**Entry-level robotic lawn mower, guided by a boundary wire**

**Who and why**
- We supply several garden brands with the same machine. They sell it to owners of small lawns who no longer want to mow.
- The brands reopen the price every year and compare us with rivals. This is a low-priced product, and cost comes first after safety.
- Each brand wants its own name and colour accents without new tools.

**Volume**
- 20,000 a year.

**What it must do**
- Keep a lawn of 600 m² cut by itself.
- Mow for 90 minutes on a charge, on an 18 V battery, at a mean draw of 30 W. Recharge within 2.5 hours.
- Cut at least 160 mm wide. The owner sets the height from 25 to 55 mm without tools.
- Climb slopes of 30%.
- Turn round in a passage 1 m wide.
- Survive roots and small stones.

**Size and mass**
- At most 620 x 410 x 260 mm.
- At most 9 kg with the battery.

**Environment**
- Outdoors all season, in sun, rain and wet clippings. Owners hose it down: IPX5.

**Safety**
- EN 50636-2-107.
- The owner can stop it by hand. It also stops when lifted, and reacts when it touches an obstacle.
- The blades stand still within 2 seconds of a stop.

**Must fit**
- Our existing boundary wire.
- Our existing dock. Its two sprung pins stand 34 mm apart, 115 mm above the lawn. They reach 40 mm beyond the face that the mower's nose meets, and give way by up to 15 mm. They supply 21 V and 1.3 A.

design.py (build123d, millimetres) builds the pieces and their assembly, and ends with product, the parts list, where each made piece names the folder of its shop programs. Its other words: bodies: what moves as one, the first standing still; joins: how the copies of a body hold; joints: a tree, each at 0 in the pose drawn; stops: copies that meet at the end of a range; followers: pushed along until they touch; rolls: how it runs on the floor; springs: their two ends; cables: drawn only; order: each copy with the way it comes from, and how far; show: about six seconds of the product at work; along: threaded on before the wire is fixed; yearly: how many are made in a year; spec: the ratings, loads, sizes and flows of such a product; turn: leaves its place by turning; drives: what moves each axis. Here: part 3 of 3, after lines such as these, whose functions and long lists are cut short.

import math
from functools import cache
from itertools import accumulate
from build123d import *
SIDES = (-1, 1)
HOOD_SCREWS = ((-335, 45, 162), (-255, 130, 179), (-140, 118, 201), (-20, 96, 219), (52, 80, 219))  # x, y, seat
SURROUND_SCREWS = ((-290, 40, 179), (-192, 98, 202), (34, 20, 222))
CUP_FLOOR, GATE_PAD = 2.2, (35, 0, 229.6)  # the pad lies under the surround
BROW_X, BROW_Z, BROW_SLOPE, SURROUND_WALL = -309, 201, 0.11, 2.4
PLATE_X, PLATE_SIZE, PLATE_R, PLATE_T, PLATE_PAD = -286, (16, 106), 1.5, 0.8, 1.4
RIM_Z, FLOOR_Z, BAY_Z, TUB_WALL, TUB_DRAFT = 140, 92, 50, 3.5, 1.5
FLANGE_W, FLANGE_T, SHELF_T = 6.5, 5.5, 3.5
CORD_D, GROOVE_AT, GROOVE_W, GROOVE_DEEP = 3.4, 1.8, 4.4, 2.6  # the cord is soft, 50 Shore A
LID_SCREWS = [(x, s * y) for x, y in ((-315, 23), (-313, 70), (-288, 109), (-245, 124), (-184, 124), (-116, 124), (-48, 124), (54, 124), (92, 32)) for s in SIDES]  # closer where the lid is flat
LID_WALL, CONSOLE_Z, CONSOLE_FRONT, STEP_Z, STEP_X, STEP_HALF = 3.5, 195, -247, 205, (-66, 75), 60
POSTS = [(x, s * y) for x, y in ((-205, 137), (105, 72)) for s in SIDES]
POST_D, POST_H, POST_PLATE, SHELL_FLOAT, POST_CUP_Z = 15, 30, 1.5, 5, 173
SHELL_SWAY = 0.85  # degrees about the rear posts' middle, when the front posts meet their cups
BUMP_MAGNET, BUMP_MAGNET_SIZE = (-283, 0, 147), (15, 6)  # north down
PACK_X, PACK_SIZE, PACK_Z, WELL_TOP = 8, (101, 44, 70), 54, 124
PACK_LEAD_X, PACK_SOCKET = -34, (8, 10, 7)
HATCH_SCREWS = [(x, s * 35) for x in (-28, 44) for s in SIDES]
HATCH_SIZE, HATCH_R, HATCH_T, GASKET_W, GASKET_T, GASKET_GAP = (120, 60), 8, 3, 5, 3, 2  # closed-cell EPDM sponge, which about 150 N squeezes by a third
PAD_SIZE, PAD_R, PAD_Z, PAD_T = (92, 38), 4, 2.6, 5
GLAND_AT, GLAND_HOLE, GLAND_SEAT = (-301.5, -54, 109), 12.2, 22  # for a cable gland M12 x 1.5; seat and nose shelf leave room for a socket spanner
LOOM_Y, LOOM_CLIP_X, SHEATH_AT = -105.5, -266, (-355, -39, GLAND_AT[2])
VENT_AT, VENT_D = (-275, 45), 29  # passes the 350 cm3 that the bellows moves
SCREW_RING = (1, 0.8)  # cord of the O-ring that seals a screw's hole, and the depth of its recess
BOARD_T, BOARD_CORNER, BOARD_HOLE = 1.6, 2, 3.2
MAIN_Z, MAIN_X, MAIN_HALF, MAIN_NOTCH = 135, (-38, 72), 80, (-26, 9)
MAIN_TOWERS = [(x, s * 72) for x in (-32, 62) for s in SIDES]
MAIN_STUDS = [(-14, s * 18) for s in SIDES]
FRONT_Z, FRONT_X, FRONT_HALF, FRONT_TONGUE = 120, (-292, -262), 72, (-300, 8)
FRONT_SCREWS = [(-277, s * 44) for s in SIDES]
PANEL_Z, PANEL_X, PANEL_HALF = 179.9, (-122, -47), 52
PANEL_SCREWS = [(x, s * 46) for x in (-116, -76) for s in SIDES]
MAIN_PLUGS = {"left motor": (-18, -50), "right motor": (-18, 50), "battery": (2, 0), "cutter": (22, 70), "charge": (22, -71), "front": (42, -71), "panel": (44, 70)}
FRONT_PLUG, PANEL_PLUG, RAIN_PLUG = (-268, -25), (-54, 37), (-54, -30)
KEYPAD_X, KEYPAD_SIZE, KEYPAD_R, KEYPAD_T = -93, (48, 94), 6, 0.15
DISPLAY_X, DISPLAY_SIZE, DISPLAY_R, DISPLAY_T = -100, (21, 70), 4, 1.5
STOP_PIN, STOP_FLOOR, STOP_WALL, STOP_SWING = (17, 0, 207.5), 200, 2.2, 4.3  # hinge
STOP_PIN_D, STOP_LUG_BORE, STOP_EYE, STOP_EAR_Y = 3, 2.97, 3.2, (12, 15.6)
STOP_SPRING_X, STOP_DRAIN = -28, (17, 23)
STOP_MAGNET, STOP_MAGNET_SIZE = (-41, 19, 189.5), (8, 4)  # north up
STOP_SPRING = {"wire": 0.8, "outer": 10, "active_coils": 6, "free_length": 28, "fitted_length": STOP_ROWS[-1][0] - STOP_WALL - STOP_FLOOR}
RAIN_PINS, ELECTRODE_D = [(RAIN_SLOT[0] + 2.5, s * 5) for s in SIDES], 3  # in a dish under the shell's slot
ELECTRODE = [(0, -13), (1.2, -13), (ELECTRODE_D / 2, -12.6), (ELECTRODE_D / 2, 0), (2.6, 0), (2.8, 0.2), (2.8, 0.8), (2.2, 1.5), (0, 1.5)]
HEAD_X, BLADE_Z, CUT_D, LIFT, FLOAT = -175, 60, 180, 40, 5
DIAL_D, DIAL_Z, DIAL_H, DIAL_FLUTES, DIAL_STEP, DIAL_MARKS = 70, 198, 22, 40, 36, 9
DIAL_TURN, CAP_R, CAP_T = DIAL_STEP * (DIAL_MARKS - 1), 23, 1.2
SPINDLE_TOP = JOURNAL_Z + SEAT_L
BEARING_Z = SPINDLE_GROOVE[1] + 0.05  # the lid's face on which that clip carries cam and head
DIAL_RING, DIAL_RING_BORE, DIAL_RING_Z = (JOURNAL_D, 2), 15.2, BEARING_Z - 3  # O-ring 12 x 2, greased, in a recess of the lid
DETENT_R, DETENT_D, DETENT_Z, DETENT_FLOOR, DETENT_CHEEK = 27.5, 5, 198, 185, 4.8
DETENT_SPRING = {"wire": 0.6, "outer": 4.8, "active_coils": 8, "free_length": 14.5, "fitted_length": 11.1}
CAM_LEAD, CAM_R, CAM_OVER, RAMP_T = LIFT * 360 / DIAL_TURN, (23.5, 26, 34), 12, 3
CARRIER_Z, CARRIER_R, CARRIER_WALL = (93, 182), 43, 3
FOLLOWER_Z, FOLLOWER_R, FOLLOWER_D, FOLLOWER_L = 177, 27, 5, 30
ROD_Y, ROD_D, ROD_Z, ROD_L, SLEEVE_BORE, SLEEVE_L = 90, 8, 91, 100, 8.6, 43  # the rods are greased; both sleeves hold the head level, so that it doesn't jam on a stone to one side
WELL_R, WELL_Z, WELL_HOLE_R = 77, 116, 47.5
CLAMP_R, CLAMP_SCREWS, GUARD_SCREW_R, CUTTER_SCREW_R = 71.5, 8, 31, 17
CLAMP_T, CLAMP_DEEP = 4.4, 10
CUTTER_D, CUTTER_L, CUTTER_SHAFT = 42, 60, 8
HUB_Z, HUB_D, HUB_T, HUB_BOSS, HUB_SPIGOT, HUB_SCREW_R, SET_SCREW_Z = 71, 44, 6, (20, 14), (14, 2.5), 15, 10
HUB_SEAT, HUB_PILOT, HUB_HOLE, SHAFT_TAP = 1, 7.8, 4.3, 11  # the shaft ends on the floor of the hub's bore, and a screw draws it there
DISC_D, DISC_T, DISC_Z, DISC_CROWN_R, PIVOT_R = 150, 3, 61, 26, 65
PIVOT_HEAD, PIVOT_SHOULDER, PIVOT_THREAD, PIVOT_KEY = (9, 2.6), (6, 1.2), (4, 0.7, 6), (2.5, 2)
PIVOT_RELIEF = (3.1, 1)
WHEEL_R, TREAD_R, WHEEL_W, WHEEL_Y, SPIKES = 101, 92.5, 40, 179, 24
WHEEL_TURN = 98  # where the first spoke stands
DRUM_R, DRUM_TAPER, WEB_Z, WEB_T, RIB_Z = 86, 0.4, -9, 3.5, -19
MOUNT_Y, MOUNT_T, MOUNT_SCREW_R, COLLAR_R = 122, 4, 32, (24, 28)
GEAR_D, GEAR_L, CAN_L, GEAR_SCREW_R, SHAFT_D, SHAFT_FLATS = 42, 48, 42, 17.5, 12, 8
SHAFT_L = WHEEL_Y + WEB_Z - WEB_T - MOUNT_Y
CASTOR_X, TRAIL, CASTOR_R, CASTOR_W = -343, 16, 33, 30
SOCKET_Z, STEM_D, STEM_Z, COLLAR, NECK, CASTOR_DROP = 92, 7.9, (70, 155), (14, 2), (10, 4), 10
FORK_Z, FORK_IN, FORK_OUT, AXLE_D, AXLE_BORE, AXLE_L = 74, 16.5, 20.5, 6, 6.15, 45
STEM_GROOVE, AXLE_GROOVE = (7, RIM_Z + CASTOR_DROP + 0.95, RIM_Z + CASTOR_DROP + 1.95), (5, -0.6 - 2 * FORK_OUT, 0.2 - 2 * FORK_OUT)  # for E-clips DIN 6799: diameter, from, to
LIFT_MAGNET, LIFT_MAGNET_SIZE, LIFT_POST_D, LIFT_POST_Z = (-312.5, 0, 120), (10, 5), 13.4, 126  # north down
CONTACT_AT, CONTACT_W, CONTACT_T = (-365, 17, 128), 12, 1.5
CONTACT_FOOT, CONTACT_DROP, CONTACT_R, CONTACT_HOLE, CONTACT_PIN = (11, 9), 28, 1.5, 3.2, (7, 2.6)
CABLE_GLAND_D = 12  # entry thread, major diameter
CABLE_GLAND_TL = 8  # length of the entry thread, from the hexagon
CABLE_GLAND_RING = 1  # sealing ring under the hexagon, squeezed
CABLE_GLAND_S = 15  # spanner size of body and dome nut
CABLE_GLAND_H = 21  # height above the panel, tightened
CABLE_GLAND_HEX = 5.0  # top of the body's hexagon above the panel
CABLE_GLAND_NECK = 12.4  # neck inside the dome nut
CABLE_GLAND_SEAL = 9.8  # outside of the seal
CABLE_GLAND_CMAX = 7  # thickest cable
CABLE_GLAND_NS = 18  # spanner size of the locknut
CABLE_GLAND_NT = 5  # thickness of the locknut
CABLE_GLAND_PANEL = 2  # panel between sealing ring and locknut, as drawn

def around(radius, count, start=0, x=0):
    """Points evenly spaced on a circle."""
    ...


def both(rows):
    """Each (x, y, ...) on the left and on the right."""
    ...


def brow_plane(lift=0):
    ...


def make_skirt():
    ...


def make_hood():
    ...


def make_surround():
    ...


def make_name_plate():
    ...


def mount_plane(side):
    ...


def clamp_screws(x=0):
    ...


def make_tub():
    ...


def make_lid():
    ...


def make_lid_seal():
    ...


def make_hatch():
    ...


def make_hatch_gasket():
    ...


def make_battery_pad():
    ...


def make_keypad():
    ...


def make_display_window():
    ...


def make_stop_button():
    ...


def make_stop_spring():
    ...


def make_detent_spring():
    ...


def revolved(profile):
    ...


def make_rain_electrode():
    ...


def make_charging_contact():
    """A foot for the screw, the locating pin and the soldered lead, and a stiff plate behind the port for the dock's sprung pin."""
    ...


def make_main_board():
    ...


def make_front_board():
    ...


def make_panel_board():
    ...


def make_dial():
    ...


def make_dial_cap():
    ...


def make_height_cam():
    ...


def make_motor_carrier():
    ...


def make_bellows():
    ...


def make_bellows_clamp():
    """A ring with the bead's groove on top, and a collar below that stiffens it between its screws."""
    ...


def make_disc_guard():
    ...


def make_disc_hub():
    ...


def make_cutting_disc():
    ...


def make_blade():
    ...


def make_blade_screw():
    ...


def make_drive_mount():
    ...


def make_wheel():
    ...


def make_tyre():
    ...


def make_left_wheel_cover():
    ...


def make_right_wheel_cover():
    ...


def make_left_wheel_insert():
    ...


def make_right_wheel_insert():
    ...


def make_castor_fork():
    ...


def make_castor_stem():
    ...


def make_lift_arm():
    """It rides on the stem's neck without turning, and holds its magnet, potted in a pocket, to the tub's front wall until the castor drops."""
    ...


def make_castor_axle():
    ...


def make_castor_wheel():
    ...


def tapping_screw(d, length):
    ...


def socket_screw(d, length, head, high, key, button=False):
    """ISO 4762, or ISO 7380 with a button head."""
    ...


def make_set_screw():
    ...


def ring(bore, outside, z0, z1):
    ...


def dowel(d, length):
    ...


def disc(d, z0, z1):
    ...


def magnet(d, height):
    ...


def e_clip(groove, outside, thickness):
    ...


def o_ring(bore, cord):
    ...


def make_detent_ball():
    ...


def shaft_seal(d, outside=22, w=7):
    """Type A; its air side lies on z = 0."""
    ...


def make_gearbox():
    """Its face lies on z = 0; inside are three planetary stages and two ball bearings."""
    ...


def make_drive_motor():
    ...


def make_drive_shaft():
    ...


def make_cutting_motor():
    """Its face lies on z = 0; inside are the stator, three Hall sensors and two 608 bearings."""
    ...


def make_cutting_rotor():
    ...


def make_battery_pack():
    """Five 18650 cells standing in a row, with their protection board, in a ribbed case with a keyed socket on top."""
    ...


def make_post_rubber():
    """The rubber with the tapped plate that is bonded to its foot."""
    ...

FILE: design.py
def make_post_head():
    return revolved([(0, POST_H - POST_PLATE), (POST_D / 2, POST_H - POST_PLATE), (POST_D / 2, POST_H), (2, POST_H), (2, POST_H + 8), (0, POST_H + 8)])


def make_castor_bush():
    return revolved([(4, -9), (4.55, -9), (5, -8.2), (5, 0), (7.5, 0), (7.5, 0.8), (7.3, 1), (4.3, 1), (4, 0.7)])


def cable_gland_helper(s, z, h):
    with BuildPart() as hexagon:
        with Locations((0, 0, z)):
            Cylinder(0.578 * s, h, align=(Align.CENTER, Align.CENTER, Align.MIN))
        chamfer(hexagon.faces().sort_by(Axis.Z)[-1].edges(), 0.05 * s)
        with BuildSketch(Plane.XY.offset(z)):
            RegularPolygon(s / 2, 6, major_radius=False)
        extrude(amount=h, mode=Mode.INTERSECT)
    return hexagon.part


def make_cable_gland_body():
    r, top, end = CABLE_GLAND_D / 2, 0.66 * CABLE_GLAND_H, CABLE_GLAND_RING - CABLE_GLAND_TL
    with BuildPart() as body:
        add(cable_gland_helper(CABLE_GLAND_S, CABLE_GLAND_RING, CABLE_GLAND_HEX - CABLE_GLAND_RING))
        with BuildSketch(Plane.XZ):  # entry thread below, neck for the dome nut above
            Polygon((0, end), (r - 0.7, end), (r, end + 0.7), (r, CABLE_GLAND_RING + 0.5), (CABLE_GLAND_NECK / 2, CABLE_GLAND_RING + 0.5), (CABLE_GLAND_NECK / 2, top), (0, top), align=None)
        revolve(axis=Axis.Z)
        with BuildSketch(Plane.XZ):  # cable bore, and the pocket of the seal
            Polygon((0, -CABLE_GLAND_TL - 1), (CABLE_GLAND_CMAX / 2 + 0.4, -CABLE_GLAND_TL - 1), (CABLE_GLAND_CMAX / 2 + 0.4, CABLE_GLAND_HEX), (CABLE_GLAND_SEAL / 2, CABLE_GLAND_HEX), (CABLE_GLAND_SEAL / 2, top + 1), (0, top + 1), align=None)
        revolve(axis=Axis.Z, mode=Mode.SUBTRACT)
    return body.part


def make_cable_gland_seal():
    with BuildPart() as seal:
        with BuildSketch(Plane.XZ):
            Polygon((CABLE_GLAND_CMAX / 2, CABLE_GLAND_HEX), (CABLE_GLAND_SEAL / 2 - 0.05, CABLE_GLAND_HEX), (CABLE_GLAND_SEAL / 2 - 0.05, 0.7 * CABLE_GLAND_H), (CABLE_GLAND_CMAX / 2 + 0.6, 0.93 * CABLE_GLAND_H), (CABLE_GLAND_CMAX / 2, 0.93 * CABLE_GLAND_H), align=None)
        revolve(axis=Axis.Z)
        with BuildSketch():  # the sealing ring under the hexagon
            Circle(CABLE_GLAND_S / 2)
            Circle(CABLE_GLAND_D / 2 + 0.1, mode=Mode.SUBTRACT)
        extrude(amount=CABLE_GLAND_RING)
    return seal.part


def make_cable_gland_dome_nut():
    low, mouth = CABLE_GLAND_HEX + 1, CABLE_GLAND_CMAX / 2 + 0.7
    with BuildPart() as nut:
        add(cable_gland_helper(CABLE_GLAND_S, low, 0.64 * CABLE_GLAND_H - low))
        with BuildSketch(Plane.XZ):  # the rounded dome
            with BuildLine():
                Polyline((0, low), (0.48 * CABLE_GLAND_S, low), (0.48 * CABLE_GLAND_S, 0.7 * CABLE_GLAND_H))
                RadiusArc((0.48 * CABLE_GLAND_S, 0.7 * CABLE_GLAND_H), (mouth + 0.5, CABLE_GLAND_H), -0.42 * CABLE_GLAND_S)
                Polyline((mouth + 0.5, CABLE_GLAND_H), (0, CABLE_GLAND_H), (0, low))
            make_face()
        revolve(axis=Axis.Z)
        with BuildSketch(Plane.XZ):  # thread, then the cone that squeezes the seal
            Polygon((0, low - 1), (CABLE_GLAND_NECK / 2 + 0.05, low - 1), (CABLE_GLAND_NECK / 2 + 0.05, 0.67 * CABLE_GLAND_H), (CABLE_GLAND_SEAL / 2, 0.7 * CABLE_GLAND_H + 0.1), (mouth, 0.93 * CABLE_GLAND_H), (mouth, CABLE_GLAND_H + 1), (0, CABLE_GLAND_H + 1), align=None)
        revolve(axis=Axis.Z, mode=Mode.SUBTRACT)
    return nut.part


def make_cable_gland_locknut():
    with BuildPart() as nut:
        add(cable_gland_helper(CABLE_GLAND_NS, CABLE_GLAND_PANEL, CABLE_GLAND_NT), rotation=(180, 0, 0))
        Cylinder(CABLE_GLAND_D / 2 + 0.05, 4 * CABLE_GLAND_H, mode=Mode.SUBTRACT)
    return nut.part

# ---------------------------------------------------------------- where things stand

def at(x, y, z, way=(0, 0, 1)):
    """A place, with the piece's z along way."""
    return Location(Plane((x, y, z), x_dir=(0, 0, 1) if way[0] else (1, 0, 0), z_dir=way))


def wheel_place(side):
    return at(0, side * WHEEL_Y, WHEEL_R, (0, side, 0)) * Rot(Z=-side * WHEEL_TURN)


DOWN = (0, 0, -1)
HEAD, CASTOR, HERE = Pos(HEAD_X, 0), Pos(CASTOR_X, 0), Pos()
MOUNTS = [Location(mount_plane(s)) for s in SIDES]
WHEELS = [wheel_place(s) for s in SIDES]
PIVOTS = around(PIVOT_R, 3, 0, HEAD_X)
MOTOR_Z, HATCH_Z, LID_Z = CARRIER_Z[0] + CARRIER_WALL, BAY_Z - GASKET_GAP, RIM_Z + LID_WALL
GLAND, RING_SINK = at(*GLAND_AT, (-1, 0, 0)), SCREW_RING[1] - SCREW_RING[0] / 2
AXLE_AT = (CASTOR_X + TRAIL, 0, CASTOR_R)
AXLE_HEAD_Y = FORK_OUT - 0.2

if __name__ == "__main__":
    small_screw, long_screw, large_screw = tapping_screw(2.9, 9.5), tapping_screw(2.9, 13), tapping_screw(3.5, 13)
    m4_long, m4_ring, m3_ring = socket_screw(4, 12, 7.6, 2.2, 2.5, True), o_ring(4, SCREW_RING[0]), o_ring(3, SCREW_RING[0])
    m4_cap, m4_button, m3_cap = socket_screw(4, 10, 7, 4, 3), socket_screw(4, 8, 7.6, 2.2, 2.5, True), socket_screw(3, 8, 5.5, 3, 2.5)
    short_insert, long_insert, m5_button = ring(4, 5, -6, 0), ring(4, 5, -8, 0), socket_screw(5, 12, 9.5, 2.75, 3, True)
    wheel, tyre, washer = make_wheel(), make_tyre(), ring(5.3, 10, 0, 1)
    mount, gearbox, drive_motor, drive_shaft, drive_seal, mount_ring = make_drive_mount(), make_gearbox(), make_drive_motor(), make_drive_shaft(), shaft_seal(SHAFT_D), o_ring(50, 2)
    post_rubber, post_head, bush = make_post_rubber(), make_post_head(), make_castor_bush()
    blade, blade_screw, guide_rod, contact, electrode = make_blade(), make_blade_screw(), dowel(ROD_D, ROD_L), make_charging_contact(), make_rain_electrode()
    assembly = Compound(children=[
        HERE * make_tub(),  # Tub-1
        HERE * make_lid(),  # Lid-1
        Pos(0, 0, RIM_Z - GROOVE_DEEP + CORD_D / 2) * make_lid_seal(),  # Lid seal-1

        *[Pos(x, y, LID_Z) * large_screw for x, y in LID_SCREWS],  # Lid screw
        Pos(*VENT_AT, LID_Z) * disc(VENT_D, 0, 0.3),  # Vent membrane-1
        Pos(KEYPAD_X, 0, CONSOLE_Z - KEYPAD_T) * make_keypad(),  # Keypad-1
        Pos(DISPLAY_X, 0, CONSOLE_Z - DISPLAY_T) * make_display_window(),  # Display window-1
        *[Pos(x, y, STEP_Z) * electrode for x, y in RAIN_PINS],  # Rain electrode
        HERE * make_stop_button(),  # Stop button-1
        at(STOP_PIN[0], -20, STOP_PIN[2], (0, 1, 0)) * dowel(STOP_PIN_D, 40),  # Stop pin-1
        Pos(STOP_SPRING_X, 0, STOP_FLOOR) * make_stop_spring(),  # Stop spring-1
        Pos(*STOP_MAGNET) * magnet(*STOP_MAGNET_SIZE),  # Stop magnet-1
        Pos(0, 0, MAIN_Z) * make_main_board(),  # Main board-1
        *[Pos(x, y, MAIN_Z + BOARD_T) * small_screw for x, y in MAIN_TOWERS + MAIN_STUDS],  # Main board screw
        Pos(0, 0, FRONT_Z) * make_front_board(),  # Front board-1
        *[Pos(x, y, FRONT_Z + BOARD_T) * small_screw for x, y in FRONT_SCREWS],  # Front board screw
        Pos(0, 0, PANEL_Z) * make_panel_board(),  # Panel board-1
        *[at(x, y, PANEL_Z, DOWN) * small_screw for x, y in PANEL_SCREWS],  # Panel board screw
        Pos(PACK_X, 0, PACK_Z) * make_battery_pack(),  # Battery pack-1
        Pos(0, 0, HATCH_Z + PAD_Z) * make_battery_pad(),  # Battery pad-1
        Pos(0, 0, HATCH_Z) * make_hatch(),  # Hatch-1
        Pos(0, 0, HATCH_Z) * make_hatch_gasket(),  # Hatch gasket-1
        *[at(x, y, HATCH_Z - HATCH_T, DOWN) * m4_long for x, y in HATCH_SCREWS],  # Hatch screw
        *[at(x, y, BAY_Z, DOWN) * long_insert for x, y in HATCH_SCREWS],  # Hatch insert
        *[Pos(*place) * contact for place in both([CONTACT_AT])],  # Charging contact
        *[at(x, y, z - CONTACT_T, DOWN) * small_screw for x, y, z in both([CONTACT_AT])],  # Contact screw
        GLAND * make_cable_gland_body(),  # Gland body-1
        GLAND * make_cable_gland_seal(),  # Gland seal-1
        GLAND * make_cable_gland_dome_nut(),  # Gland dome nut-1
        GLAND * make_cable_gland_locknut(),  # Gland locknut-1
        *[place * mount for place in MOUNTS],  # Drive mount
        *[place * Pos(0, 0, 0.5) * mount_ring for place in MOUNTS],  # Mount O-ring
        *[place * at(0, 0, MOUNT_T + 7, DOWN) * drive_seal for place in MOUNTS],  # Drive seal
        *[place * gearbox for place in MOUNTS],  # Gearbox
        *[place * drive_motor for place in MOUNTS],  # Drive motor
        *[place * Pos(0, 0, MOUNT_Y - WHEEL_Y) * drive_shaft for place in WHEELS],  # Drive shaft
        *[place * Pos(x, y, MOUNT_T) * m4_cap for place in MOUNTS for x, y in around(GEAR_SCREW_R, 4)],  # Gearbox screw
        *[place * Pos(x, y, RING_SINK) * m4_ring for place in MOUNTS for x, y in around(GEAR_SCREW_R, 4)],  # Gearbox O-ring
        *[place * Pos(x, y, MOUNT_T) * large_screw for place in MOUNTS for x, y in around(MOUNT_SCREW_R, 4, 45)],  # Mount screw
        *[place * wheel for place in WHEELS],  # Wheel
        *[place * tyre for place in WHEELS],  # Tyre
        *[place * Pos(0, 0, WEB_Z) * washer for place in WHEELS],  # Wheel washer
        *[place * Pos(0, 0, WEB_Z + 1) * m5_button for place in WHEELS],  # Wheel screw
        WHEELS[0] * make_left_wheel_insert(),  # Left wheel insert-1
        WHEELS[1] * make_right_wheel_insert(),  # Right wheel insert-1
        WHEELS[0] * make_left_wheel_cover(),  # Left wheel cover-1
        WHEELS[1] * make_right_wheel_cover(),  # Right wheel cover-1
        *[place * bush for place in (at(CASTOR_X, 0, SOCKET_Z, DOWN), at(CASTOR_X, 0, RIM_Z))],  # Castor bush
        CASTOR * make_castor_stem(),  # Castor stem-1
        CASTOR * Pos(0, 0, STEM_GROOVE[1] + 0.05) * e_clip(7, 14, 0.9),  # Stem clip-1
        CASTOR * make_lift_arm(),  # Lift arm-1
        Pos(*LIFT_MAGNET) * magnet(*LIFT_MAGNET_SIZE),  # Lift magnet-1
        CASTOR * make_castor_fork(),  # Castor fork-1
        at(*AXLE_AT, (0, 1, 0)) * Pos(0, 0, AXLE_HEAD_Y) * make_castor_axle(),  # Castor axle-1
        at(*AXLE_AT, (0, 1, 0)) * Pos(0, 0, -FORK_OUT - 0.75) * e_clip(5, 11, 0.7),  # Axle clip-1
        at(*AXLE_AT, (0, 1, 0)) * make_castor_wheel(),  # Castor wheel-1
        *[Pos(HEAD_X, s * ROD_Y, ROD_Z) * guide_rod for s in SIDES],  # Guide rod
        HEAD * make_motor_carrier(),  # Motor carrier-1
        at(HEAD_X - FOLLOWER_R, 0, FOLLOWER_Z, (-1, 0, 0)) * dowel(FOLLOWER_D, FOLLOWER_L),  # Follower pin-1
        HEAD * Pos(0, 0, CARRIER_Z[0] - 6.5) * shaft_seal(CUTTER_SHAFT),  # Spindle seal-1
        HEAD * Pos(0, 0, MOTOR_Z) * make_cutting_motor(),  # Cutting motor-1
        HEAD * Pos(0, 0, MOTOR_Z) * make_cutting_rotor(),  # Cutting rotor-1
        *[at(x, y, CARRIER_Z[0], DOWN) * m3_cap for x, y in around(CUTTER_SCREW_R, 4, 45, HEAD_X)],  # Motor screw
        *[Pos(x, y, MOTOR_Z - RING_SINK) * m3_ring for x, y in around(CUTTER_SCREW_R, 4, 45, HEAD_X)],  # Motor O-ring
        HEAD * make_bellows(),  # Bellows-1
        HEAD * Pos(0, 0, WELL_Z) * make_bellows_clamp(),  # Bellows clamp-1
        *[at(x, y, WELL_Z - CLAMP_T, DOWN) * long_screw for x, y in clamp_screws(HEAD_X)],  # Clamp screw
        HEAD * make_disc_guard(),  # Disc guard-1
        *[at(x, y, CARRIER_Z[0] - CLAMP_T, DOWN) * long_screw for x, y in around(GUARD_SCREW_R, 4, 0, HEAD_X)],  # Guard screw
        HEAD * Pos(0, 0, HUB_Z) * make_disc_hub(),  # Disc hub-1
        at(HEAD_X + CUTTER_SHAFT / 2 + 5.5, 0, HUB_Z + SET_SCREW_Z, (1, 0, 0)) * make_set_screw(),  # Hub set screw-1
        at(HEAD_X, 0, HUB_Z - HUB_SPIGOT[1], DOWN) * m4_long,  # Hub screw-1
        HEAD * make_cutting_disc(),  # Cutting disc-1
        *[at(x, y, HUB_Z - DISC_T, DOWN) * m4_button for x, y in around(HUB_SCREW_R, 3, 60, HEAD_X)],  # Disc screw
        *[at(x, y, DISC_Z, DOWN) * short_insert for x, y in PIVOTS],  # Blade insert
        *[at(x, y, DISC_Z, DOWN) * blade_screw for x, y in PIVOTS],  # Blade screw
        *[Pos(x, y, DISC_Z - PIVOT_SHOULDER[1]) * Rot(Z=120 * k) * blade for k, (x, y) in enumerate(PIVOTS)],  # Blade
        HEAD * make_height_cam(),  # Height cam-1
        HEAD * Pos(0, 0, SPINDLE_TOP) * short_insert,  # Cam insert-1
        HEAD * Pos(0, 0, DIAL_RING_Z) * o_ring(*DIAL_RING),  # Dial O-ring-1
        HEAD * Pos(0, 0, BEARING_Z) * e_clip(10, 20, 1.2),  # Spindle clip-1
        HEAD * Pos(DETENT_R, 0, DETENT_FLOOR) * make_detent_spring(),  # Detent spring-1
        HEAD * Pos(DETENT_R, 0, DETENT_Z) * make_detent_ball(),  # Detent ball-1
        HEAD * make_dial(),  # Dial-1
        HEAD * Pos(0, 0, SPINDLE_TOP + 2.5) * m4_button,  # Dial screw-1
        HEAD * Pos(0, 0, DIAL_Z + DIAL_H - 1.5) * make_dial_cap(),  # Dial cap-1
        HERE * make_skirt(),  # Skirt-1
        HERE * make_hood(),  # Hood-1
        HERE * make_surround(),  # Surround-1
        Location(brow_plane(PLATE_PAD)) * Pos(PLATE_X - BROW_X, 0) * make_name_plate(),  # Name plate-1
        *[at(x, y, z - CUP_FLOOR, DOWN) * small_screw for x, y, z in both(HOOD_SCREWS)],  # Hood screw
        *[at(x, y, z - CUP_FLOOR, DOWN) * small_screw for x, y, z in both(SURROUND_SCREWS)],  # Surround screw
        Pos(*BUMP_MAGNET) * magnet(*BUMP_MAGNET_SIZE),  # Bump magnet-1
        *[at(x, y, RIM_Z + POST_H, DOWN) * long_insert for x, y in POSTS],  # Post insert
        *[Pos(x, y, RIM_Z) * post_head for x, y in POSTS],  # Post head
        *[Pos(x, y, RIM_Z) * post_rubber for x, y in POSTS],  # Post rubber
        *[at(x, y, RIM_Z - SHELF_T, DOWN) * m4_button for x, y in POSTS],  # Post screw
    ])


# ---------------------------------------------------------------- the product

def made(name, material, finish, **more):
    return {name: {"folder": name.lower().replace(" ", "_"), "material": material, "finish": finish, **more}}


def bought(kind, *names, **more):
    return {name: {"bought": kind, **more} for name in names}


def copies(name, count, first=1):
    return [f"{name}-{k}" for k in range(first, first + count)]


def tapped(d, pitch, points, z0, z1):
    return [{"male": False, "d": d, "pitch": pitch, "from": [x, y, z0], "to": [x, y, z1]} for x, y in points]


def put(names, way=None, travel=30, **more):
    return {"put": [names] if isinstance(names, str) else names, **({"from": list(way), "travel": travel} if way else {}), **more}


def group(name, way, travel, *steps):
    return [{"group": name, "steps": list(steps)}, put("@" + name, way, travel)]


def hinge(name, on, moves, place, axis, **more):
    return {"name": name, "type": "hinge", "on": on, "moves": moves, "at": list(place), "axis": list(axis), **more}


def slide(name, on, moves, place, axis, span, **more):
    return {**hinge(name, on, moves, place, axis), "type": "slide", "range": span, **more}


def lead(d, colour, *points):
    """A cable through (x, y, z), on the chassis unless a body's name comes first."""
    named = [(p[0], Vector(p[1:])) if isinstance(p[0], str) else ("chassis", Vector(p)) for p in points]
    way = lambda k: sum(((named[j + 1][1] - named[j][1]).normalized() for j in (k - 1, k) if 0 <= j < len(named) - 1), Vector()).normalized()
    return {"d": d, "finish": colour + " plastic", "through": [[body, list(point), list(way(k))] for k, (body, point) in enumerate(named)]}


def into(plug):
    """The last stretch of a lead, down into a plug of the main board."""
    x, y = MAIN_PLUGS[plug]
    return (x, y, MAIN_Z + 15), (x, y, MAIN_Z + BOARD_T + 1)


def contact_core(colour, side, *way):
    """A core from a charging contact into the sheath of the charging lead."""
    x, y, z = CONTACT_AT
    return lead(2, colour, (x + CONTACT_FOOT[0] - 1.5, side * y, z - CONTACT_T), *way, (SHEATH_AT[0] - side, *SHEATH_AT[1:]))


def drive_steps(k, side):
    out = (0, side, 0)
    return [*group(f"drive {k}", out, 130, put(f"Drive mount-{k}"), put(copies("Gearbox O-ring", 4, 4 * k - 3), (0, -side, 0)),
                   put([f"Gearbox-{k}", f"Drive motor-{k}", f"Drive shaft-{k}"], (0, -side, 0), 60), put(copies("Gearbox screw", 4, 4 * k - 3), out),
                   put(f"Drive seal-{k}", out, 50), put(f"Mount O-ring-{k}", (0, -side, 0), 110)), put(copies("Mount screw", 4, 4 * k - 3), out)]


def wheel_steps(k, side):
    out = (0, side, 0)
    return [*group(f"wheel {k}", out, 50, put(f"Wheel-{k}"), put(f"Tyre-{k}", in_place="poured")), put(f"Wheel washer-{k}", out), put(f"Wheel screw-{k}", out), put(INSERTS[k - 1], out), put(COVERS[k - 1], out, 40)]


UP, X, Y = (0, 0, 1), (1, 0, 0), (0, 1, 0)
BLACK, DARK, GREY, GREEN, RED = "#262626 plastic", "#1c1c1c plastic", "#7d7f82 plastic", "#8fc822 plastic", "#e01f1f plastic"
GEARMOTOR = "brushless planetary gear motor 42 mm, 18 V, 120:1, 33 rpm, 2.5 N m, 1.0 A, Hall sensors, 12 mm shaft with two flats"
CUTTER = "brushless motor 42 x 60, 18 V 45 W, 2800 rpm, 0.15 N m, 3.2 A, Hall sensors, 8 mm shaft with a flat and an M4 end hole"
SET_SCREW_THREAD = {"male": False, "d": 4, "pitch": 0.7, "from": [HUB_BOSS[0] / 2, 0, SET_SCREW_Z], "to": [CUTTER_SHAFT / 2, 0, SET_SCREW_Z]}
POST = "rubber buffer mount 15 x 30 M4, stud 8 mm and tapped hole"
CABLE_GLAND = "cable gland M12 x 1.5, cable 3.5 to 7 mm, nylon, IP68"
STAINLESS = {"material": "stainless steel 304", "finish": "stainless steel"}
COVERS, INSERTS = ("Left wheel cover-1", "Right wheel cover-1"), ("Left wheel insert-1", "Right wheel insert-1")

product = {
    "name": "Robotic lawn mower, 600 m2",
    "yearly": 20000,
    "pieces": {
        **made("Skirt", "ASA", BLACK), **made("Hood", "ASA", GREY), **made("Surround", "ASA", BLACK), **made("Name plate", "PC", "#333333 plastic"),
        **made("Tub", "PP-GF30", DARK), **made("Lid", "PC-ABS", DARK), **made("Lid seal", "rubber EPDM", "grey rubber"),
        **made("Hatch", "PP-GF30", DARK), **made("Hatch gasket", "foam", "black foam"), **made("Battery pad", "foam", "grey foam"),
        **made("Keypad", "PET", "#101010 plastic", flexible=True), **made("Display window", "PC", "#14301c plastic"), **made("Rain electrode", "stainless steel 304", "stainless steel"),
        **made("Stop button", "ASA", RED), **made("Stop spring", "stainless steel 304", "stainless steel"), **made("Charging contact", "brass C260", "nickel"),
        **made("Main board", "FR4", "green"), **made("Front board", "FR4", "green"), **made("Panel board", "FR4", "green"),
        **made("Drive mount", "PA6-GF30", DARK), **made("Wheel", "PP-GF30", BLACK), **made("Tyre", "TPE", "#303030 rubber"),
        **made("Left wheel cover", "ASA", BLACK), **made("Right wheel cover", "ASA", BLACK), **made("Left wheel insert", "ASA", GREEN), **made("Right wheel insert", "ASA", GREEN),
        **made("Castor stem", "stainless steel 304", "stainless steel"), **made("Castor fork", "PA6-GF30", DARK), **made("Castor axle", "stainless steel 304", "stainless steel"), **made("Castor wheel", "PA6", BLACK),
        **made("Lift arm", "PA6-GF30", DARK),
        **made("Motor carrier", "PP-GF30", DARK), **made("Height cam", "acetal (POM)", "white plastic"),
        **made("Bellows", "rubber EPDM", "black rubber"), **made("Bellows clamp", "PP-GF30", DARK), **made("Disc guard", "PP-GF30", DARK), **made("Cutting disc", "PA6-GF30", BLACK),
        **made("Disc hub", "aluminium 6061-T6", "aluminium", threads=tapped(4, 0.7, around(HUB_SCREW_R, 3, 60), 0, HUB_T) + [SET_SCREW_THREAD]), **made("Blade", "stainless steel 420", "stainless steel"),
        **made("Blade screw", "stainless steel 304", "stainless steel", threads=[{"male": True, "d": 4, "pitch": 0.7, "from": [0, 0, -PIVOT_RELIEF[1]], "to": [0, 0, -PIVOT_THREAD[2]]}]),
        **made("Dial", "ASA", BLACK), **made("Dial cap", "ASA", GREEN), **made("Detent spring", "stainless steel 304", "stainless steel"),
        **bought("TAPPING 3.5x13", "Lid screw", "Mount screw", **STAINLESS), **bought("TAPPING 2.9x13", "Clamp screw", "Guard screw", **STAINLESS),
        **bought("TAPPING 2.9x9.5", "Main board screw", "Front board screw", "Panel board screw"), **bought("TAPPING 2.9x9.5", "Contact screw", "Hood screw", "Surround screw", **STAINLESS),
        **bought("ISO4762 M4x10", "Gearbox screw", **STAINLESS), **bought("ISO4762 M3x8", "Motor screw", **STAINLESS), **bought("ISO7380 M4x8", "Disc screw", "Dial screw", "Post screw", **STAINLESS),
        **bought("ISO7380 M5x12", "Wheel screw", **STAINLESS), **bought("ISO7089 M5", "Wheel washer", **STAINLESS), **bought("ISO4026 M4x6", "Hub set screw", **STAINLESS), **bought("ISO7380 M4x12", "Hatch screw", "Hub screw", **STAINLESS),
        **bought("INSERT M4x6", "Blade insert", "Cam insert"), **bought("INSERT M4x8", "Post insert", "Hatch insert"),
        **bought("ISO2338 8x100", "Guide rod"), **bought("DIN6799 7", "Stem clip", **STAINLESS), **bought("DIN6799 5", "Axle clip", **STAINLESS), **bought("BALL 5", "Detent ball", **STAINLESS),
        **bought("DIN6799 10", "Spindle clip", **STAINLESS), **bought("MAGNET 8x4", "Stop magnet"), **bought("MAGNET 10x5", "Lift magnet"), **bought("MAGNET 15x6", "Bump magnet"),
        **bought("ORING 50x2", "Mount O-ring"), **bought("ORING 12x2", "Dial O-ring"), **bought("ORING 4x1", "Gearbox O-ring"), **bought("ORING 3x1", "Motor O-ring"),
        **bought("grooved pin 5 x 30, half-length taper grooves, ISO 8745", "Follower pin", material="steel", finish="steel", grams=4.6),
        **bought("knurled hinge pin 3 x 40, one end straight-knurled 4 mm", "Stop pin", **STAINLESS, grams=2.2),
        **bought("rotary shaft seal 12 x 22 x 7, type A, nbr", "Drive seal", material="rubber", finish="black rubber", grams=4.1),
        **bought("rotary shaft seal 8 x 22 x 7, type A, nbr", "Spindle seal", material="rubber", finish="black rubber", grams=4.5),
        **bought("flanged plain bush 8 x 10 x 10, flange 15, plastic", "Castor bush", material="filled pa6 with solid lubricant", finish="dark grey plastic", grams=0.55),
        **bought(CABLE_GLAND, "Gland body", material="pa6", finish="light grey", grams=2, threads=[{"male": True, "d": 12, "pitch": 1.5, "from": [0, 0, 1], "to": [0, 0, -7]}]),
        **bought(CABLE_GLAND, "Gland seal", material="rubber", finish="black", grams=0.6), **bought(CABLE_GLAND, "Gland dome nut", material="pa6", finish="light grey", grams=1.3),
        **bought(CABLE_GLAND, "Gland locknut", material="pa6", finish="light grey", grams=1, threads=tapped(12, 1.5, [(0, 0)], -2, -7)),
        **bought("self-adhesive vent membrane 29 mm, on a polyester carrier", "Vent membrane", material="PET", finish="white plastic", grams=0.3),
        **bought("lithium-ion battery pack 20 V 2.5 Ah (5 x 18650) with protection board and thermistor", "Battery pack", material="plastic", finish="#2a4f9e plastic", grams=380),
        **bought(GEARMOTOR, "Gearbox", material="steel and zinc", finish="steel", grams=350, threads=tapped(4, 0.7, around(GEAR_SCREW_R, 4), 0, -8)),
        **bought(GEARMOTOR, "Drive motor", material="zinc steel", finish="grey zinc steel", grams=210),
        **bought(GEARMOTOR, "Drive shaft", material="steel C45", finish="steel", grams=53, threads=tapped(5, 0.8, [(0, 0)], SHAFT_L, SHAFT_L - 12)),
        **bought(CUTTER, "Cutting motor", material="steel and copper", finish="aluminium", grams=340, threads=tapped(3, 0.5, around(CUTTER_SCREW_R, 4, 45), 0, 7)),
        **bought(CUTTER, "Cutting rotor", material="steel", finish="steel", grams=110, threads=tapped(4, 0.7, [(0, 0)], HUB_Z + HUB_SEAT - MOTOR_Z, HUB_Z + HUB_SEAT + SHAFT_TAP - MOTOR_Z)),
        **bought(POST, "Post rubber", material="rubber and steel", finish="black rubber", grams=7, threads=tapped(4, 0.7, [(0, 0)], 0, 6)),
        **bought(POST, "Post head", material="zinc steel", finish="zinc steel", grams=2.9, threads=[{"male": True, "d": 4, "pitch": 0.7, "from": [0, 0, POST_H], "to": [0, 0, POST_H + 8]}]),
    },
    "bodies": {
        "chassis": ["Tub-1"],
        **{name: [f"{piece}-{k}" for piece in ("Drive shaft", "Wheel", "Tyre", "Wheel washer", "Wheel screw")] + [INSERTS[k - 1], COVERS[k - 1]] for k, name in ((1, "left wheel"), (2, "right wheel"))},
        "lift arm": ["Lift arm-1", "Lift magnet-1"],
        "castor": ["Castor stem-1", "Stem clip-1", "Castor fork-1", "Castor axle-1", "Axle clip-1"],
        "castor wheel": ["Castor wheel-1"],
        "head": ["Motor carrier-1", "Follower pin-1", "Spindle seal-1", "Cutting motor-1", "Disc guard-1", *copies("Motor screw", 4), *copies("Motor O-ring", 4), *copies("Guard screw", 4)],
        "disc": ["Cutting rotor-1", "Disc hub-1", "Hub set screw-1", "Hub screw-1", "Cutting disc-1", *copies("Disc screw", 3), *copies("Blade insert", 3), *copies("Blade screw", 3)],
        **{f"blade {k}": [f"Blade-{k}"] for k in (1, 2, 3)},
        "dial": ["Height cam-1", "Cam insert-1", "Spindle clip-1", "Dial-1", "Dial screw-1", "Dial cap-1"],
        "detent": ["Detent ball-1"],
        "stop button": ["Stop button-1", "Stop magnet-1"],
        "shell": ["Skirt-1", "Hood-1", "Surround-1", "Name plate-1", "Bump magnet-1", *copies("Hood screw", 10), *copies("Surround screw", 6), *copies("Post insert", 4), *copies("Post head", 4)],
    },
    # Membrane, keypad, name plate and dial cap are self-adhesive; the cap peels off over the dial's screw. The electrodes and the window are set in sealant.
    "joins": [
        *([a, b, "glue"] for a, b in (("Vent membrane-1", "Lid-1"), ("Keypad-1", "Lid-1"), ("Display window-1", "Lid-1"), ("Name plate-1", "Surround-1"), ("Dial cap-1", "Dial-1"),
                                      ("Stop magnet-1", "Stop button-1"), ("Bump magnet-1", "Skirt-1"), ("Lift magnet-1", "Lift arm-1"), ("Rain electrode-1", "Lid-1"), ("Rain electrode-2", "Lid-1"))),
        *([a, b, "press"] for a, b in (("Stop pin-1", "Lid-1"), ("Follower pin-1", "Motor carrier-1"), ("Spindle seal-1", "Motor carrier-1"), ("Castor stem-1", "Castor fork-1"), ("Cam insert-1", "Height cam-1"))),
        *([f"{a}-{k}", b.format(k), "press"] for a, b, count in (("Guide rod", "Tub-1", 2), ("Castor bush", "Tub-1", 2), ("Drive seal", "Drive mount-{}", 2),
                                                                 ("Blade insert", "Cutting disc-1", 3), ("Post insert", "Skirt-1", 4), ("Hatch insert", "Tub-1", 4)) for k in range(1, count + 1)),
        *([f"Tyre-{k}", f"Wheel-{k}", "overmould"] for k in (1, 2)),
        *([COVERS[k - 1], f"Wheel-{k}", "snap"] for k in (1, 2)),  # ramped barbs: about 80 N prises a cover off, to reach the wheel's screw
    ],
    "joints": [
        *(hinge(name, "chassis", name, (0, side * MOUNT_Y, WHEEL_R), (0, -1, 0)) for name, side in (("left wheel", -1), ("right wheel", 1))),
        # The mower's weight keeps the stem's collar on its bush; off the lawn, the castor falls on to its clip and takes the lift arm with it.
        slide("castor drop", "chassis", "lift arm", (CASTOR_X, 0, SOCKET_Z), UP, [-CASTOR_DROP, 0], lifted=True),
        hinge("castor swivel", "lift arm", "castor", (CASTOR_X, 0, SOCKET_Z), UP),
        hinge("castor wheel", "castor", "castor wheel", AXLE_AT, (0, -1, 0)),
        hinge("height dial", "chassis", "dial", (HEAD_X, 0, CONSOLE_Z), UP, range=[-DIAL_TURN, 0], holds_by=["Detent ball-1", "Dial-1"]),
        slide("detent", "chassis", "detent", (HEAD_X + DETENT_R, 0, DETENT_Z), UP, [-1.5, 0]),
        # The head only rests on the cam, and can ride up from any setting; 0 is a cut of 60 mm, and -40 one of 20 mm.
        slide("head lift", "chassis", "head", (HEAD_X, ROD_Y, FOLLOWER_Z), UP, [-LIFT, FLOAT]),
        hinge("cutting disc", "head", "disc", (HEAD_X, 0, MOTOR_Z), UP),
        *(hinge(f"blade {k}", "disc", f"blade {k}", (x, y, BLADE_Z), UP) for k, (x, y) in enumerate(PIVOTS, 1)),
        hinge("stop", "chassis", "stop button", STOP_PIN, (0, -1, 0), range=[0, STOP_SWING]),
        {**slide("shell float", "chassis", "shell", (POSTS[-1][0], 0, RIM_Z + POST_H), X, {"slide": [-SHELL_FLOAT, SHELL_FLOAT], "turn": [-SHELL_SWAY, SHELL_SWAY]}), "type": "turn-slide", "about": list(UP)},
    ],
    "stops": [
        *({"joint": "height dial", "at": end, "between": ["Dial-1", "Lid-1"]} for end in (-DIAL_TURN, 0)),
        *({"joint": "stop", "at": end, "between": ["Stop button-1", "Lid-1"]} for end in (0, STOP_SWING)),
        *({"joint": "shell float.slide", "at": s * SHELL_FLOAT, "between": ["Skirt-1", "Tub-1"]} for s in SIDES),
        {"joint": "castor drop", "at": 0, "between": ["Castor stem-1", "Castor bush-1"]},
        {"joint": "castor drop", "at": -CASTOR_DROP, "between": ["Stem clip-1", "Castor bush-2"]},
    ],
    "followers": [
        {"joint": "head lift", "between": ["Follower pin-1", "Height cam-1"], "toward": -1},
        {"joint": "detent", "between": ["Detent ball-1", "Dial-1"], "toward": 1},
    ],
    "springs": [
        {"copy": "Stop spring-1", "from": ["chassis", [STOP_SPRING_X, 0, STOP_FLOOR]], "to": ["stop button", [STOP_SPRING_X, 0, STOP_FLOOR + STOP_SPRING["fitted_length"]]]},
        {"copy": "Detent spring-1", "from": ["chassis", [HEAD_X + DETENT_R, 0, DETENT_FLOOR]], "to": ["detent", [HEAD_X + DETENT_R, 0, DETENT_FLOOR + DETENT_SPRING["fitted_length"]]]},
        # The bellows is a seal that stretches with the head and pulls on it with less than half its weight
        {"copy": "Bellows-1", "from": ["chassis", [HEAD_X, 0, WELL_Z]], "to": ["head", [HEAD_X, 0, CARRIER_Z[0]]]},
    ],
    "rolls": {"along": [-1, 0, 0], "wheels": [["left wheel", "Tyre-1"], ["right wheel", "Tyre-2"], ["castor wheel", "Castor wheel-1"]]},
    "drives": [
        *({"joint": name, "by": [f"Gearbox-{k}", f"Drive shaft-{k}"], "rated": 2.5, "peak": 6, "speed": 200, "brake": False} for k, name in ((1, "left wheel"), (2, "right wheel"))),
        {"joint": "cutting disc", "by": ["Cutting motor-1", "Cutting rotor-1"], "rated": 0.15, "peak": 0.22, "speed": 16800, "brake": False},
    ],
    # Rails: 18 V (21 V full, 5.5 A at rated load, 10 A for a second with all motors stalled) from the battery pack through the main board's 7.5 A fuse and power switch; 5 V 0.8 A from its step-down converter; 3.3 V 0.5 A and 12 V 0.1 A from its regulators.
    # Power switch: a MOSFET that the power key turns on and the controller holds on. Off, all rails and bridges are dead, and the pack gives microamps. In the dock, the 5 V rail runs from the contacts.
    # Left and right gearmotor (1.0 A, limited to 2.5 A) and their Hall sensors: commutators U6 and U7 with six MOSFETs each, plugs J2 and J3 (3 A a pin), one 8-core lead each.
    # Cutting motor (3.2 A, limited to 4.5 A) and its Hall sensors: commutator U8 with six MOSFETs, plug J4 (7 A a pin), a lead of 3 x 0.75 and 5 x 0.14 mm2 that the carrier's notch grips, with slack for the head's travel.
    # Each motor brakes by shorting its windings, on a line of its own.
    # Stop chain: the stop button's magnet holds two Hall switches on the panel board closed (plug J7, with keys and display), and the lift arm's magnet one on the front board (plug J6).
    # A press, a lift, a lost magnet or a broken core opens it and clears a latch, which disables all bridges and brakes all motors without the controller; after a stop, the controller sets it again only on the start key.
    # Rain electrodes: two wires to the panel board. Wire pickups and the two bump sensors: front board. Both boards run on the 3.3 V rail.
    # The battery's lead has a loop that lets the pack out of its bay to be unplugged, and the panel's one that lets the lid be set aside.
    # Charging contacts (21 V, 1.3 A): a round two-core lead through the gland and its clip to plug J5, a 2 A fuse, the charge switch, a shunt and a blocking diode. The controller charges only from 0 to 45 C, and ends when the current has fallen.
    "cables": [
        lead(4, "red", (PACK_LEAD_X, 0, WELL_TOP + PACK_SOCKET[2]), (PACK_LEAD_X, 0, 148), (-28, -3, 161), (-10, -10, 165), (25, -15, 163), (46, -11, 162), (53, 2, 162), (42, 14, 162), (22, 9, 165), (7, 2, 161), *into("battery")),
        *(lead(4.5, "black", (-19, s * 38, 108), (-36, s * 39, 112), (-49, s * 42, 124), (-52, s * 45, 142), (-48, s * 48, 158), (-35, s * 50, 166), (-22, s * 50, 160), *into(name))
          for name, s in (("left motor", -1), ("right motor", 1))),
        lead(5.5, "black", *(("head", HEAD_X + x, y, z) for x, y, z in ((7, -20, 110), (19, -23, 111), (32, -17, 118), (37, -5, 132), (37.4, 0, 150), (42.5, 0, 163), (56, 0, 168))),
             (-85, 45, 150), (-55, 68, 160), (-20, 70, 169), (3, 70, 170), (17, 70, 163), *into("cutter")),
        contact_core("red", -1, (-355, -19, 117), (-354, -26, 109.5)),
        contact_core("black", 1, (-356, 16, 119), (-357, 6, 113), (-356.5, -12, 109)),
        lead(5, "black", SHEATH_AT, (-350, -50, GLAND_AT[2]), *((x, *GLAND_AT[1:]) for x in (-338, GLAND_AT[0], LOOM_CLIP_X - 6, LOOM_CLIP_X + 3)), (-251, -59, 110), (-228, -84, 112), (-208, -101, 113),
             (-190, LOOM_Y, 114), (-160, LOOM_Y, 116), (-110, -100, 123), (-70, -96, 139), (-25, -88, 156), (4, -78, 164), (18, -72, 162), *into("charge")),
        lead(3.5, "white", (*FRONT_PLUG, FRONT_Z + 4), (-256, -28, 127), (-238, -50, 129), (-224, -84, 127), (-207, -101, 126), (-190, LOOM_Y, 126), (-160, LOOM_Y, 127), (-110, -98, 136), (-70, -92, 152), (-25, -84, 168), (22, -74, 173), (38, -71, 164), *into("front")),
        lead(3.5, "white", (*PANEL_PLUG, PANEL_Z - 1), (*PANEL_PLUG, PANEL_Z - 6), (-46, 37, 166), (-25, 36, 167), (10, 36, 174), (40, 37, 178), (60, 44, 178), (65, 60, 177), (55, 83, 176), (30, 92, 177), (2, 88, 179), (-8, 70, 181),
             (4, 54, 181), (28, 58, 174), (41, 69, 162), *into("panel")),
        *(lead(1.4, "blue", (x, y, STEP_Z + ELECTRODE[0][1]), (x - 0.5, y, 186), (x - 8, y - 3, 178), (20, y - 24, 174), (-42, y / 4 - 30, 170), (RAIN_PLUG[0], RAIN_PLUG[1] + y / 6, PANEL_Z - 5), (RAIN_PLUG[0], RAIN_PLUG[1] + y / 6, PANEL_Z - 1)) for x, y in RAIN_PINS),
    ],
    "order": [
        put("Tub-1"), put(copies("Guide rod", 2), UP, 100), put("Castor bush-1", DOWN), put("Castor bush-2", UP), put(copies("Hatch insert", 4), DOWN),
        put("Gland locknut-1", UP, 40), put(["Gland body-1", "Gland seal-1", "Gland dome nut-1"], (-1, 0, 0), 12),
        put(copies("Charging contact", 2), DOWN, 50), put(copies("Contact screw", 2), DOWN, 50),
        *drive_steps(1, -1), *drive_steps(2, 1),
        put("Front board-1", UP, 40), put(copies("Front board screw", 2), UP), put("Main board-1", UP), put(copies("Main board screw", 6), UP), put("Lid seal-1", UP),
        # The cam is clipped into the lid, and the head is hung on it through the gap in its ramp; both go down on to the guide rods with the lid.
        # For service, the dial comes off and the cam is turned on to that gap, which leaves the head in the tub.
        *group("lid", UP, 140, put("Lid-1"), put("Panel board-1", DOWN, 60), put(copies("Panel board screw", 4), DOWN), put("Display window-1", UP), put("Keypad-1", UP), put("Vent membrane-1", UP),
               put(copies("Rain electrode", 2), UP), put("Stop spring-1", UP), *group("button", UP, 30, put("Stop button-1"), put("Stop magnet-1", DOWN)), put("Stop pin-1", Y, 70),
               *group("cam", DOWN, 70, put("Height cam-1"), put("Cam insert-1", UP)), put("Dial O-ring-1", UP), put("Spindle clip-1", (-1, 0, 0), 20),
               {"group": "head", "steps": [put("Motor carrier-1"), put("Follower pin-1", (-1, 0, 0), 40), put("Spindle seal-1", DOWN), put(copies("Motor O-ring", 4), UP, 100), put(["Cutting motor-1", "Cutting rotor-1"], UP, 130),
                                           put(copies("Motor screw", 4), DOWN), put("Disc hub-1", DOWN), put("Hub screw-1", DOWN), put("Hub set screw-1", X)]},
               put("@head", path=[[0, 0, 3], [0, 0, -70]], lead=-CAM_LEAD, at=[HEAD_X, 0, FOLLOWER_Z])),

        put(copies("Lid screw", len(LID_SCREWS)), UP), put("Detent spring-1", UP), put("Detent ball-1", UP), put("Dial-1", UP), put("Dial screw-1", UP), put("Dial cap-1", UP),
        put("Battery pack-1", DOWN, 80), put("Battery pad-1", DOWN), put("Hatch gasket-1", DOWN), put("Hatch-1", DOWN), put(copies("Hatch screw", 4), DOWN),
        put("Bellows-1", DOWN, 60), put("Bellows clamp-1", DOWN, 60), put(copies("Clamp screw", CLAMP_SCREWS), DOWN), put("Disc guard-1", DOWN, 40), put(copies("Guard screw", 4), DOWN),
        *group("disc", DOWN, 30, put("Cutting disc-1"), put(copies("Blade insert", 3), DOWN), put(copies("Blade", 3), DOWN), put(copies("Blade screw", 3), DOWN)), put(copies("Disc screw", 3), DOWN),
        *group("castor", DOWN, 70, put("Castor fork-1"), put("Lift arm-1", UP), put("Lift magnet-1", UP), put("Castor stem-1", UP),
               put("Castor wheel-1", DOWN, 50), put("Castor axle-1", Y, 50), put("Axle clip-1", (-1, 0, 0), 20)), put("Stem clip-1", (-1, 0, 0), 20),
        *wheel_steps(1, -1), *wheel_steps(2, 1),
        *group("shell", UP, 200, put("Skirt-1"), put(copies("Post insert", 4), DOWN), put("Bump magnet-1", DOWN), put("Hood-1", UP, 120), put(copies("Hood screw", 10), DOWN), put("Surround-1", UP, 60),
               put(copies("Surround screw", 6), DOWN), put("Name plate-1", UP), *(put([f"Post head-{k}", f"Post rubber-{k}"], DOWN) for k in (1, 2, 3, 4))),
        put(copies("Post screw", 4), DOWN),
    ],
    "show": [
        {"move": {"height dial": -180}, "seconds": 1.2},
        {"move": {"cutting disc": 1440, "roll": 450}, "seconds": 2.2, "steady": True},
        {"move": {"shell float.slide": SHELL_FLOAT}, "seconds": 0.3},
        {"move": {"shell float.slide": 0, "cutting disc": 2520, "roll": 150, "castor swivel": 180}, "seconds": 1.6},
        {"move": {"stop": STOP_SWING}, "seconds": 0.3},
        {"move": {"stop": 0, "height dial": 0}, "seconds": 0.9},
    ],
    "spec": {"size": [530, 360, 225], "grams": 8000, "volts": 18, "watts": 30, "ip": 5, "run_hours": 1.5},
}
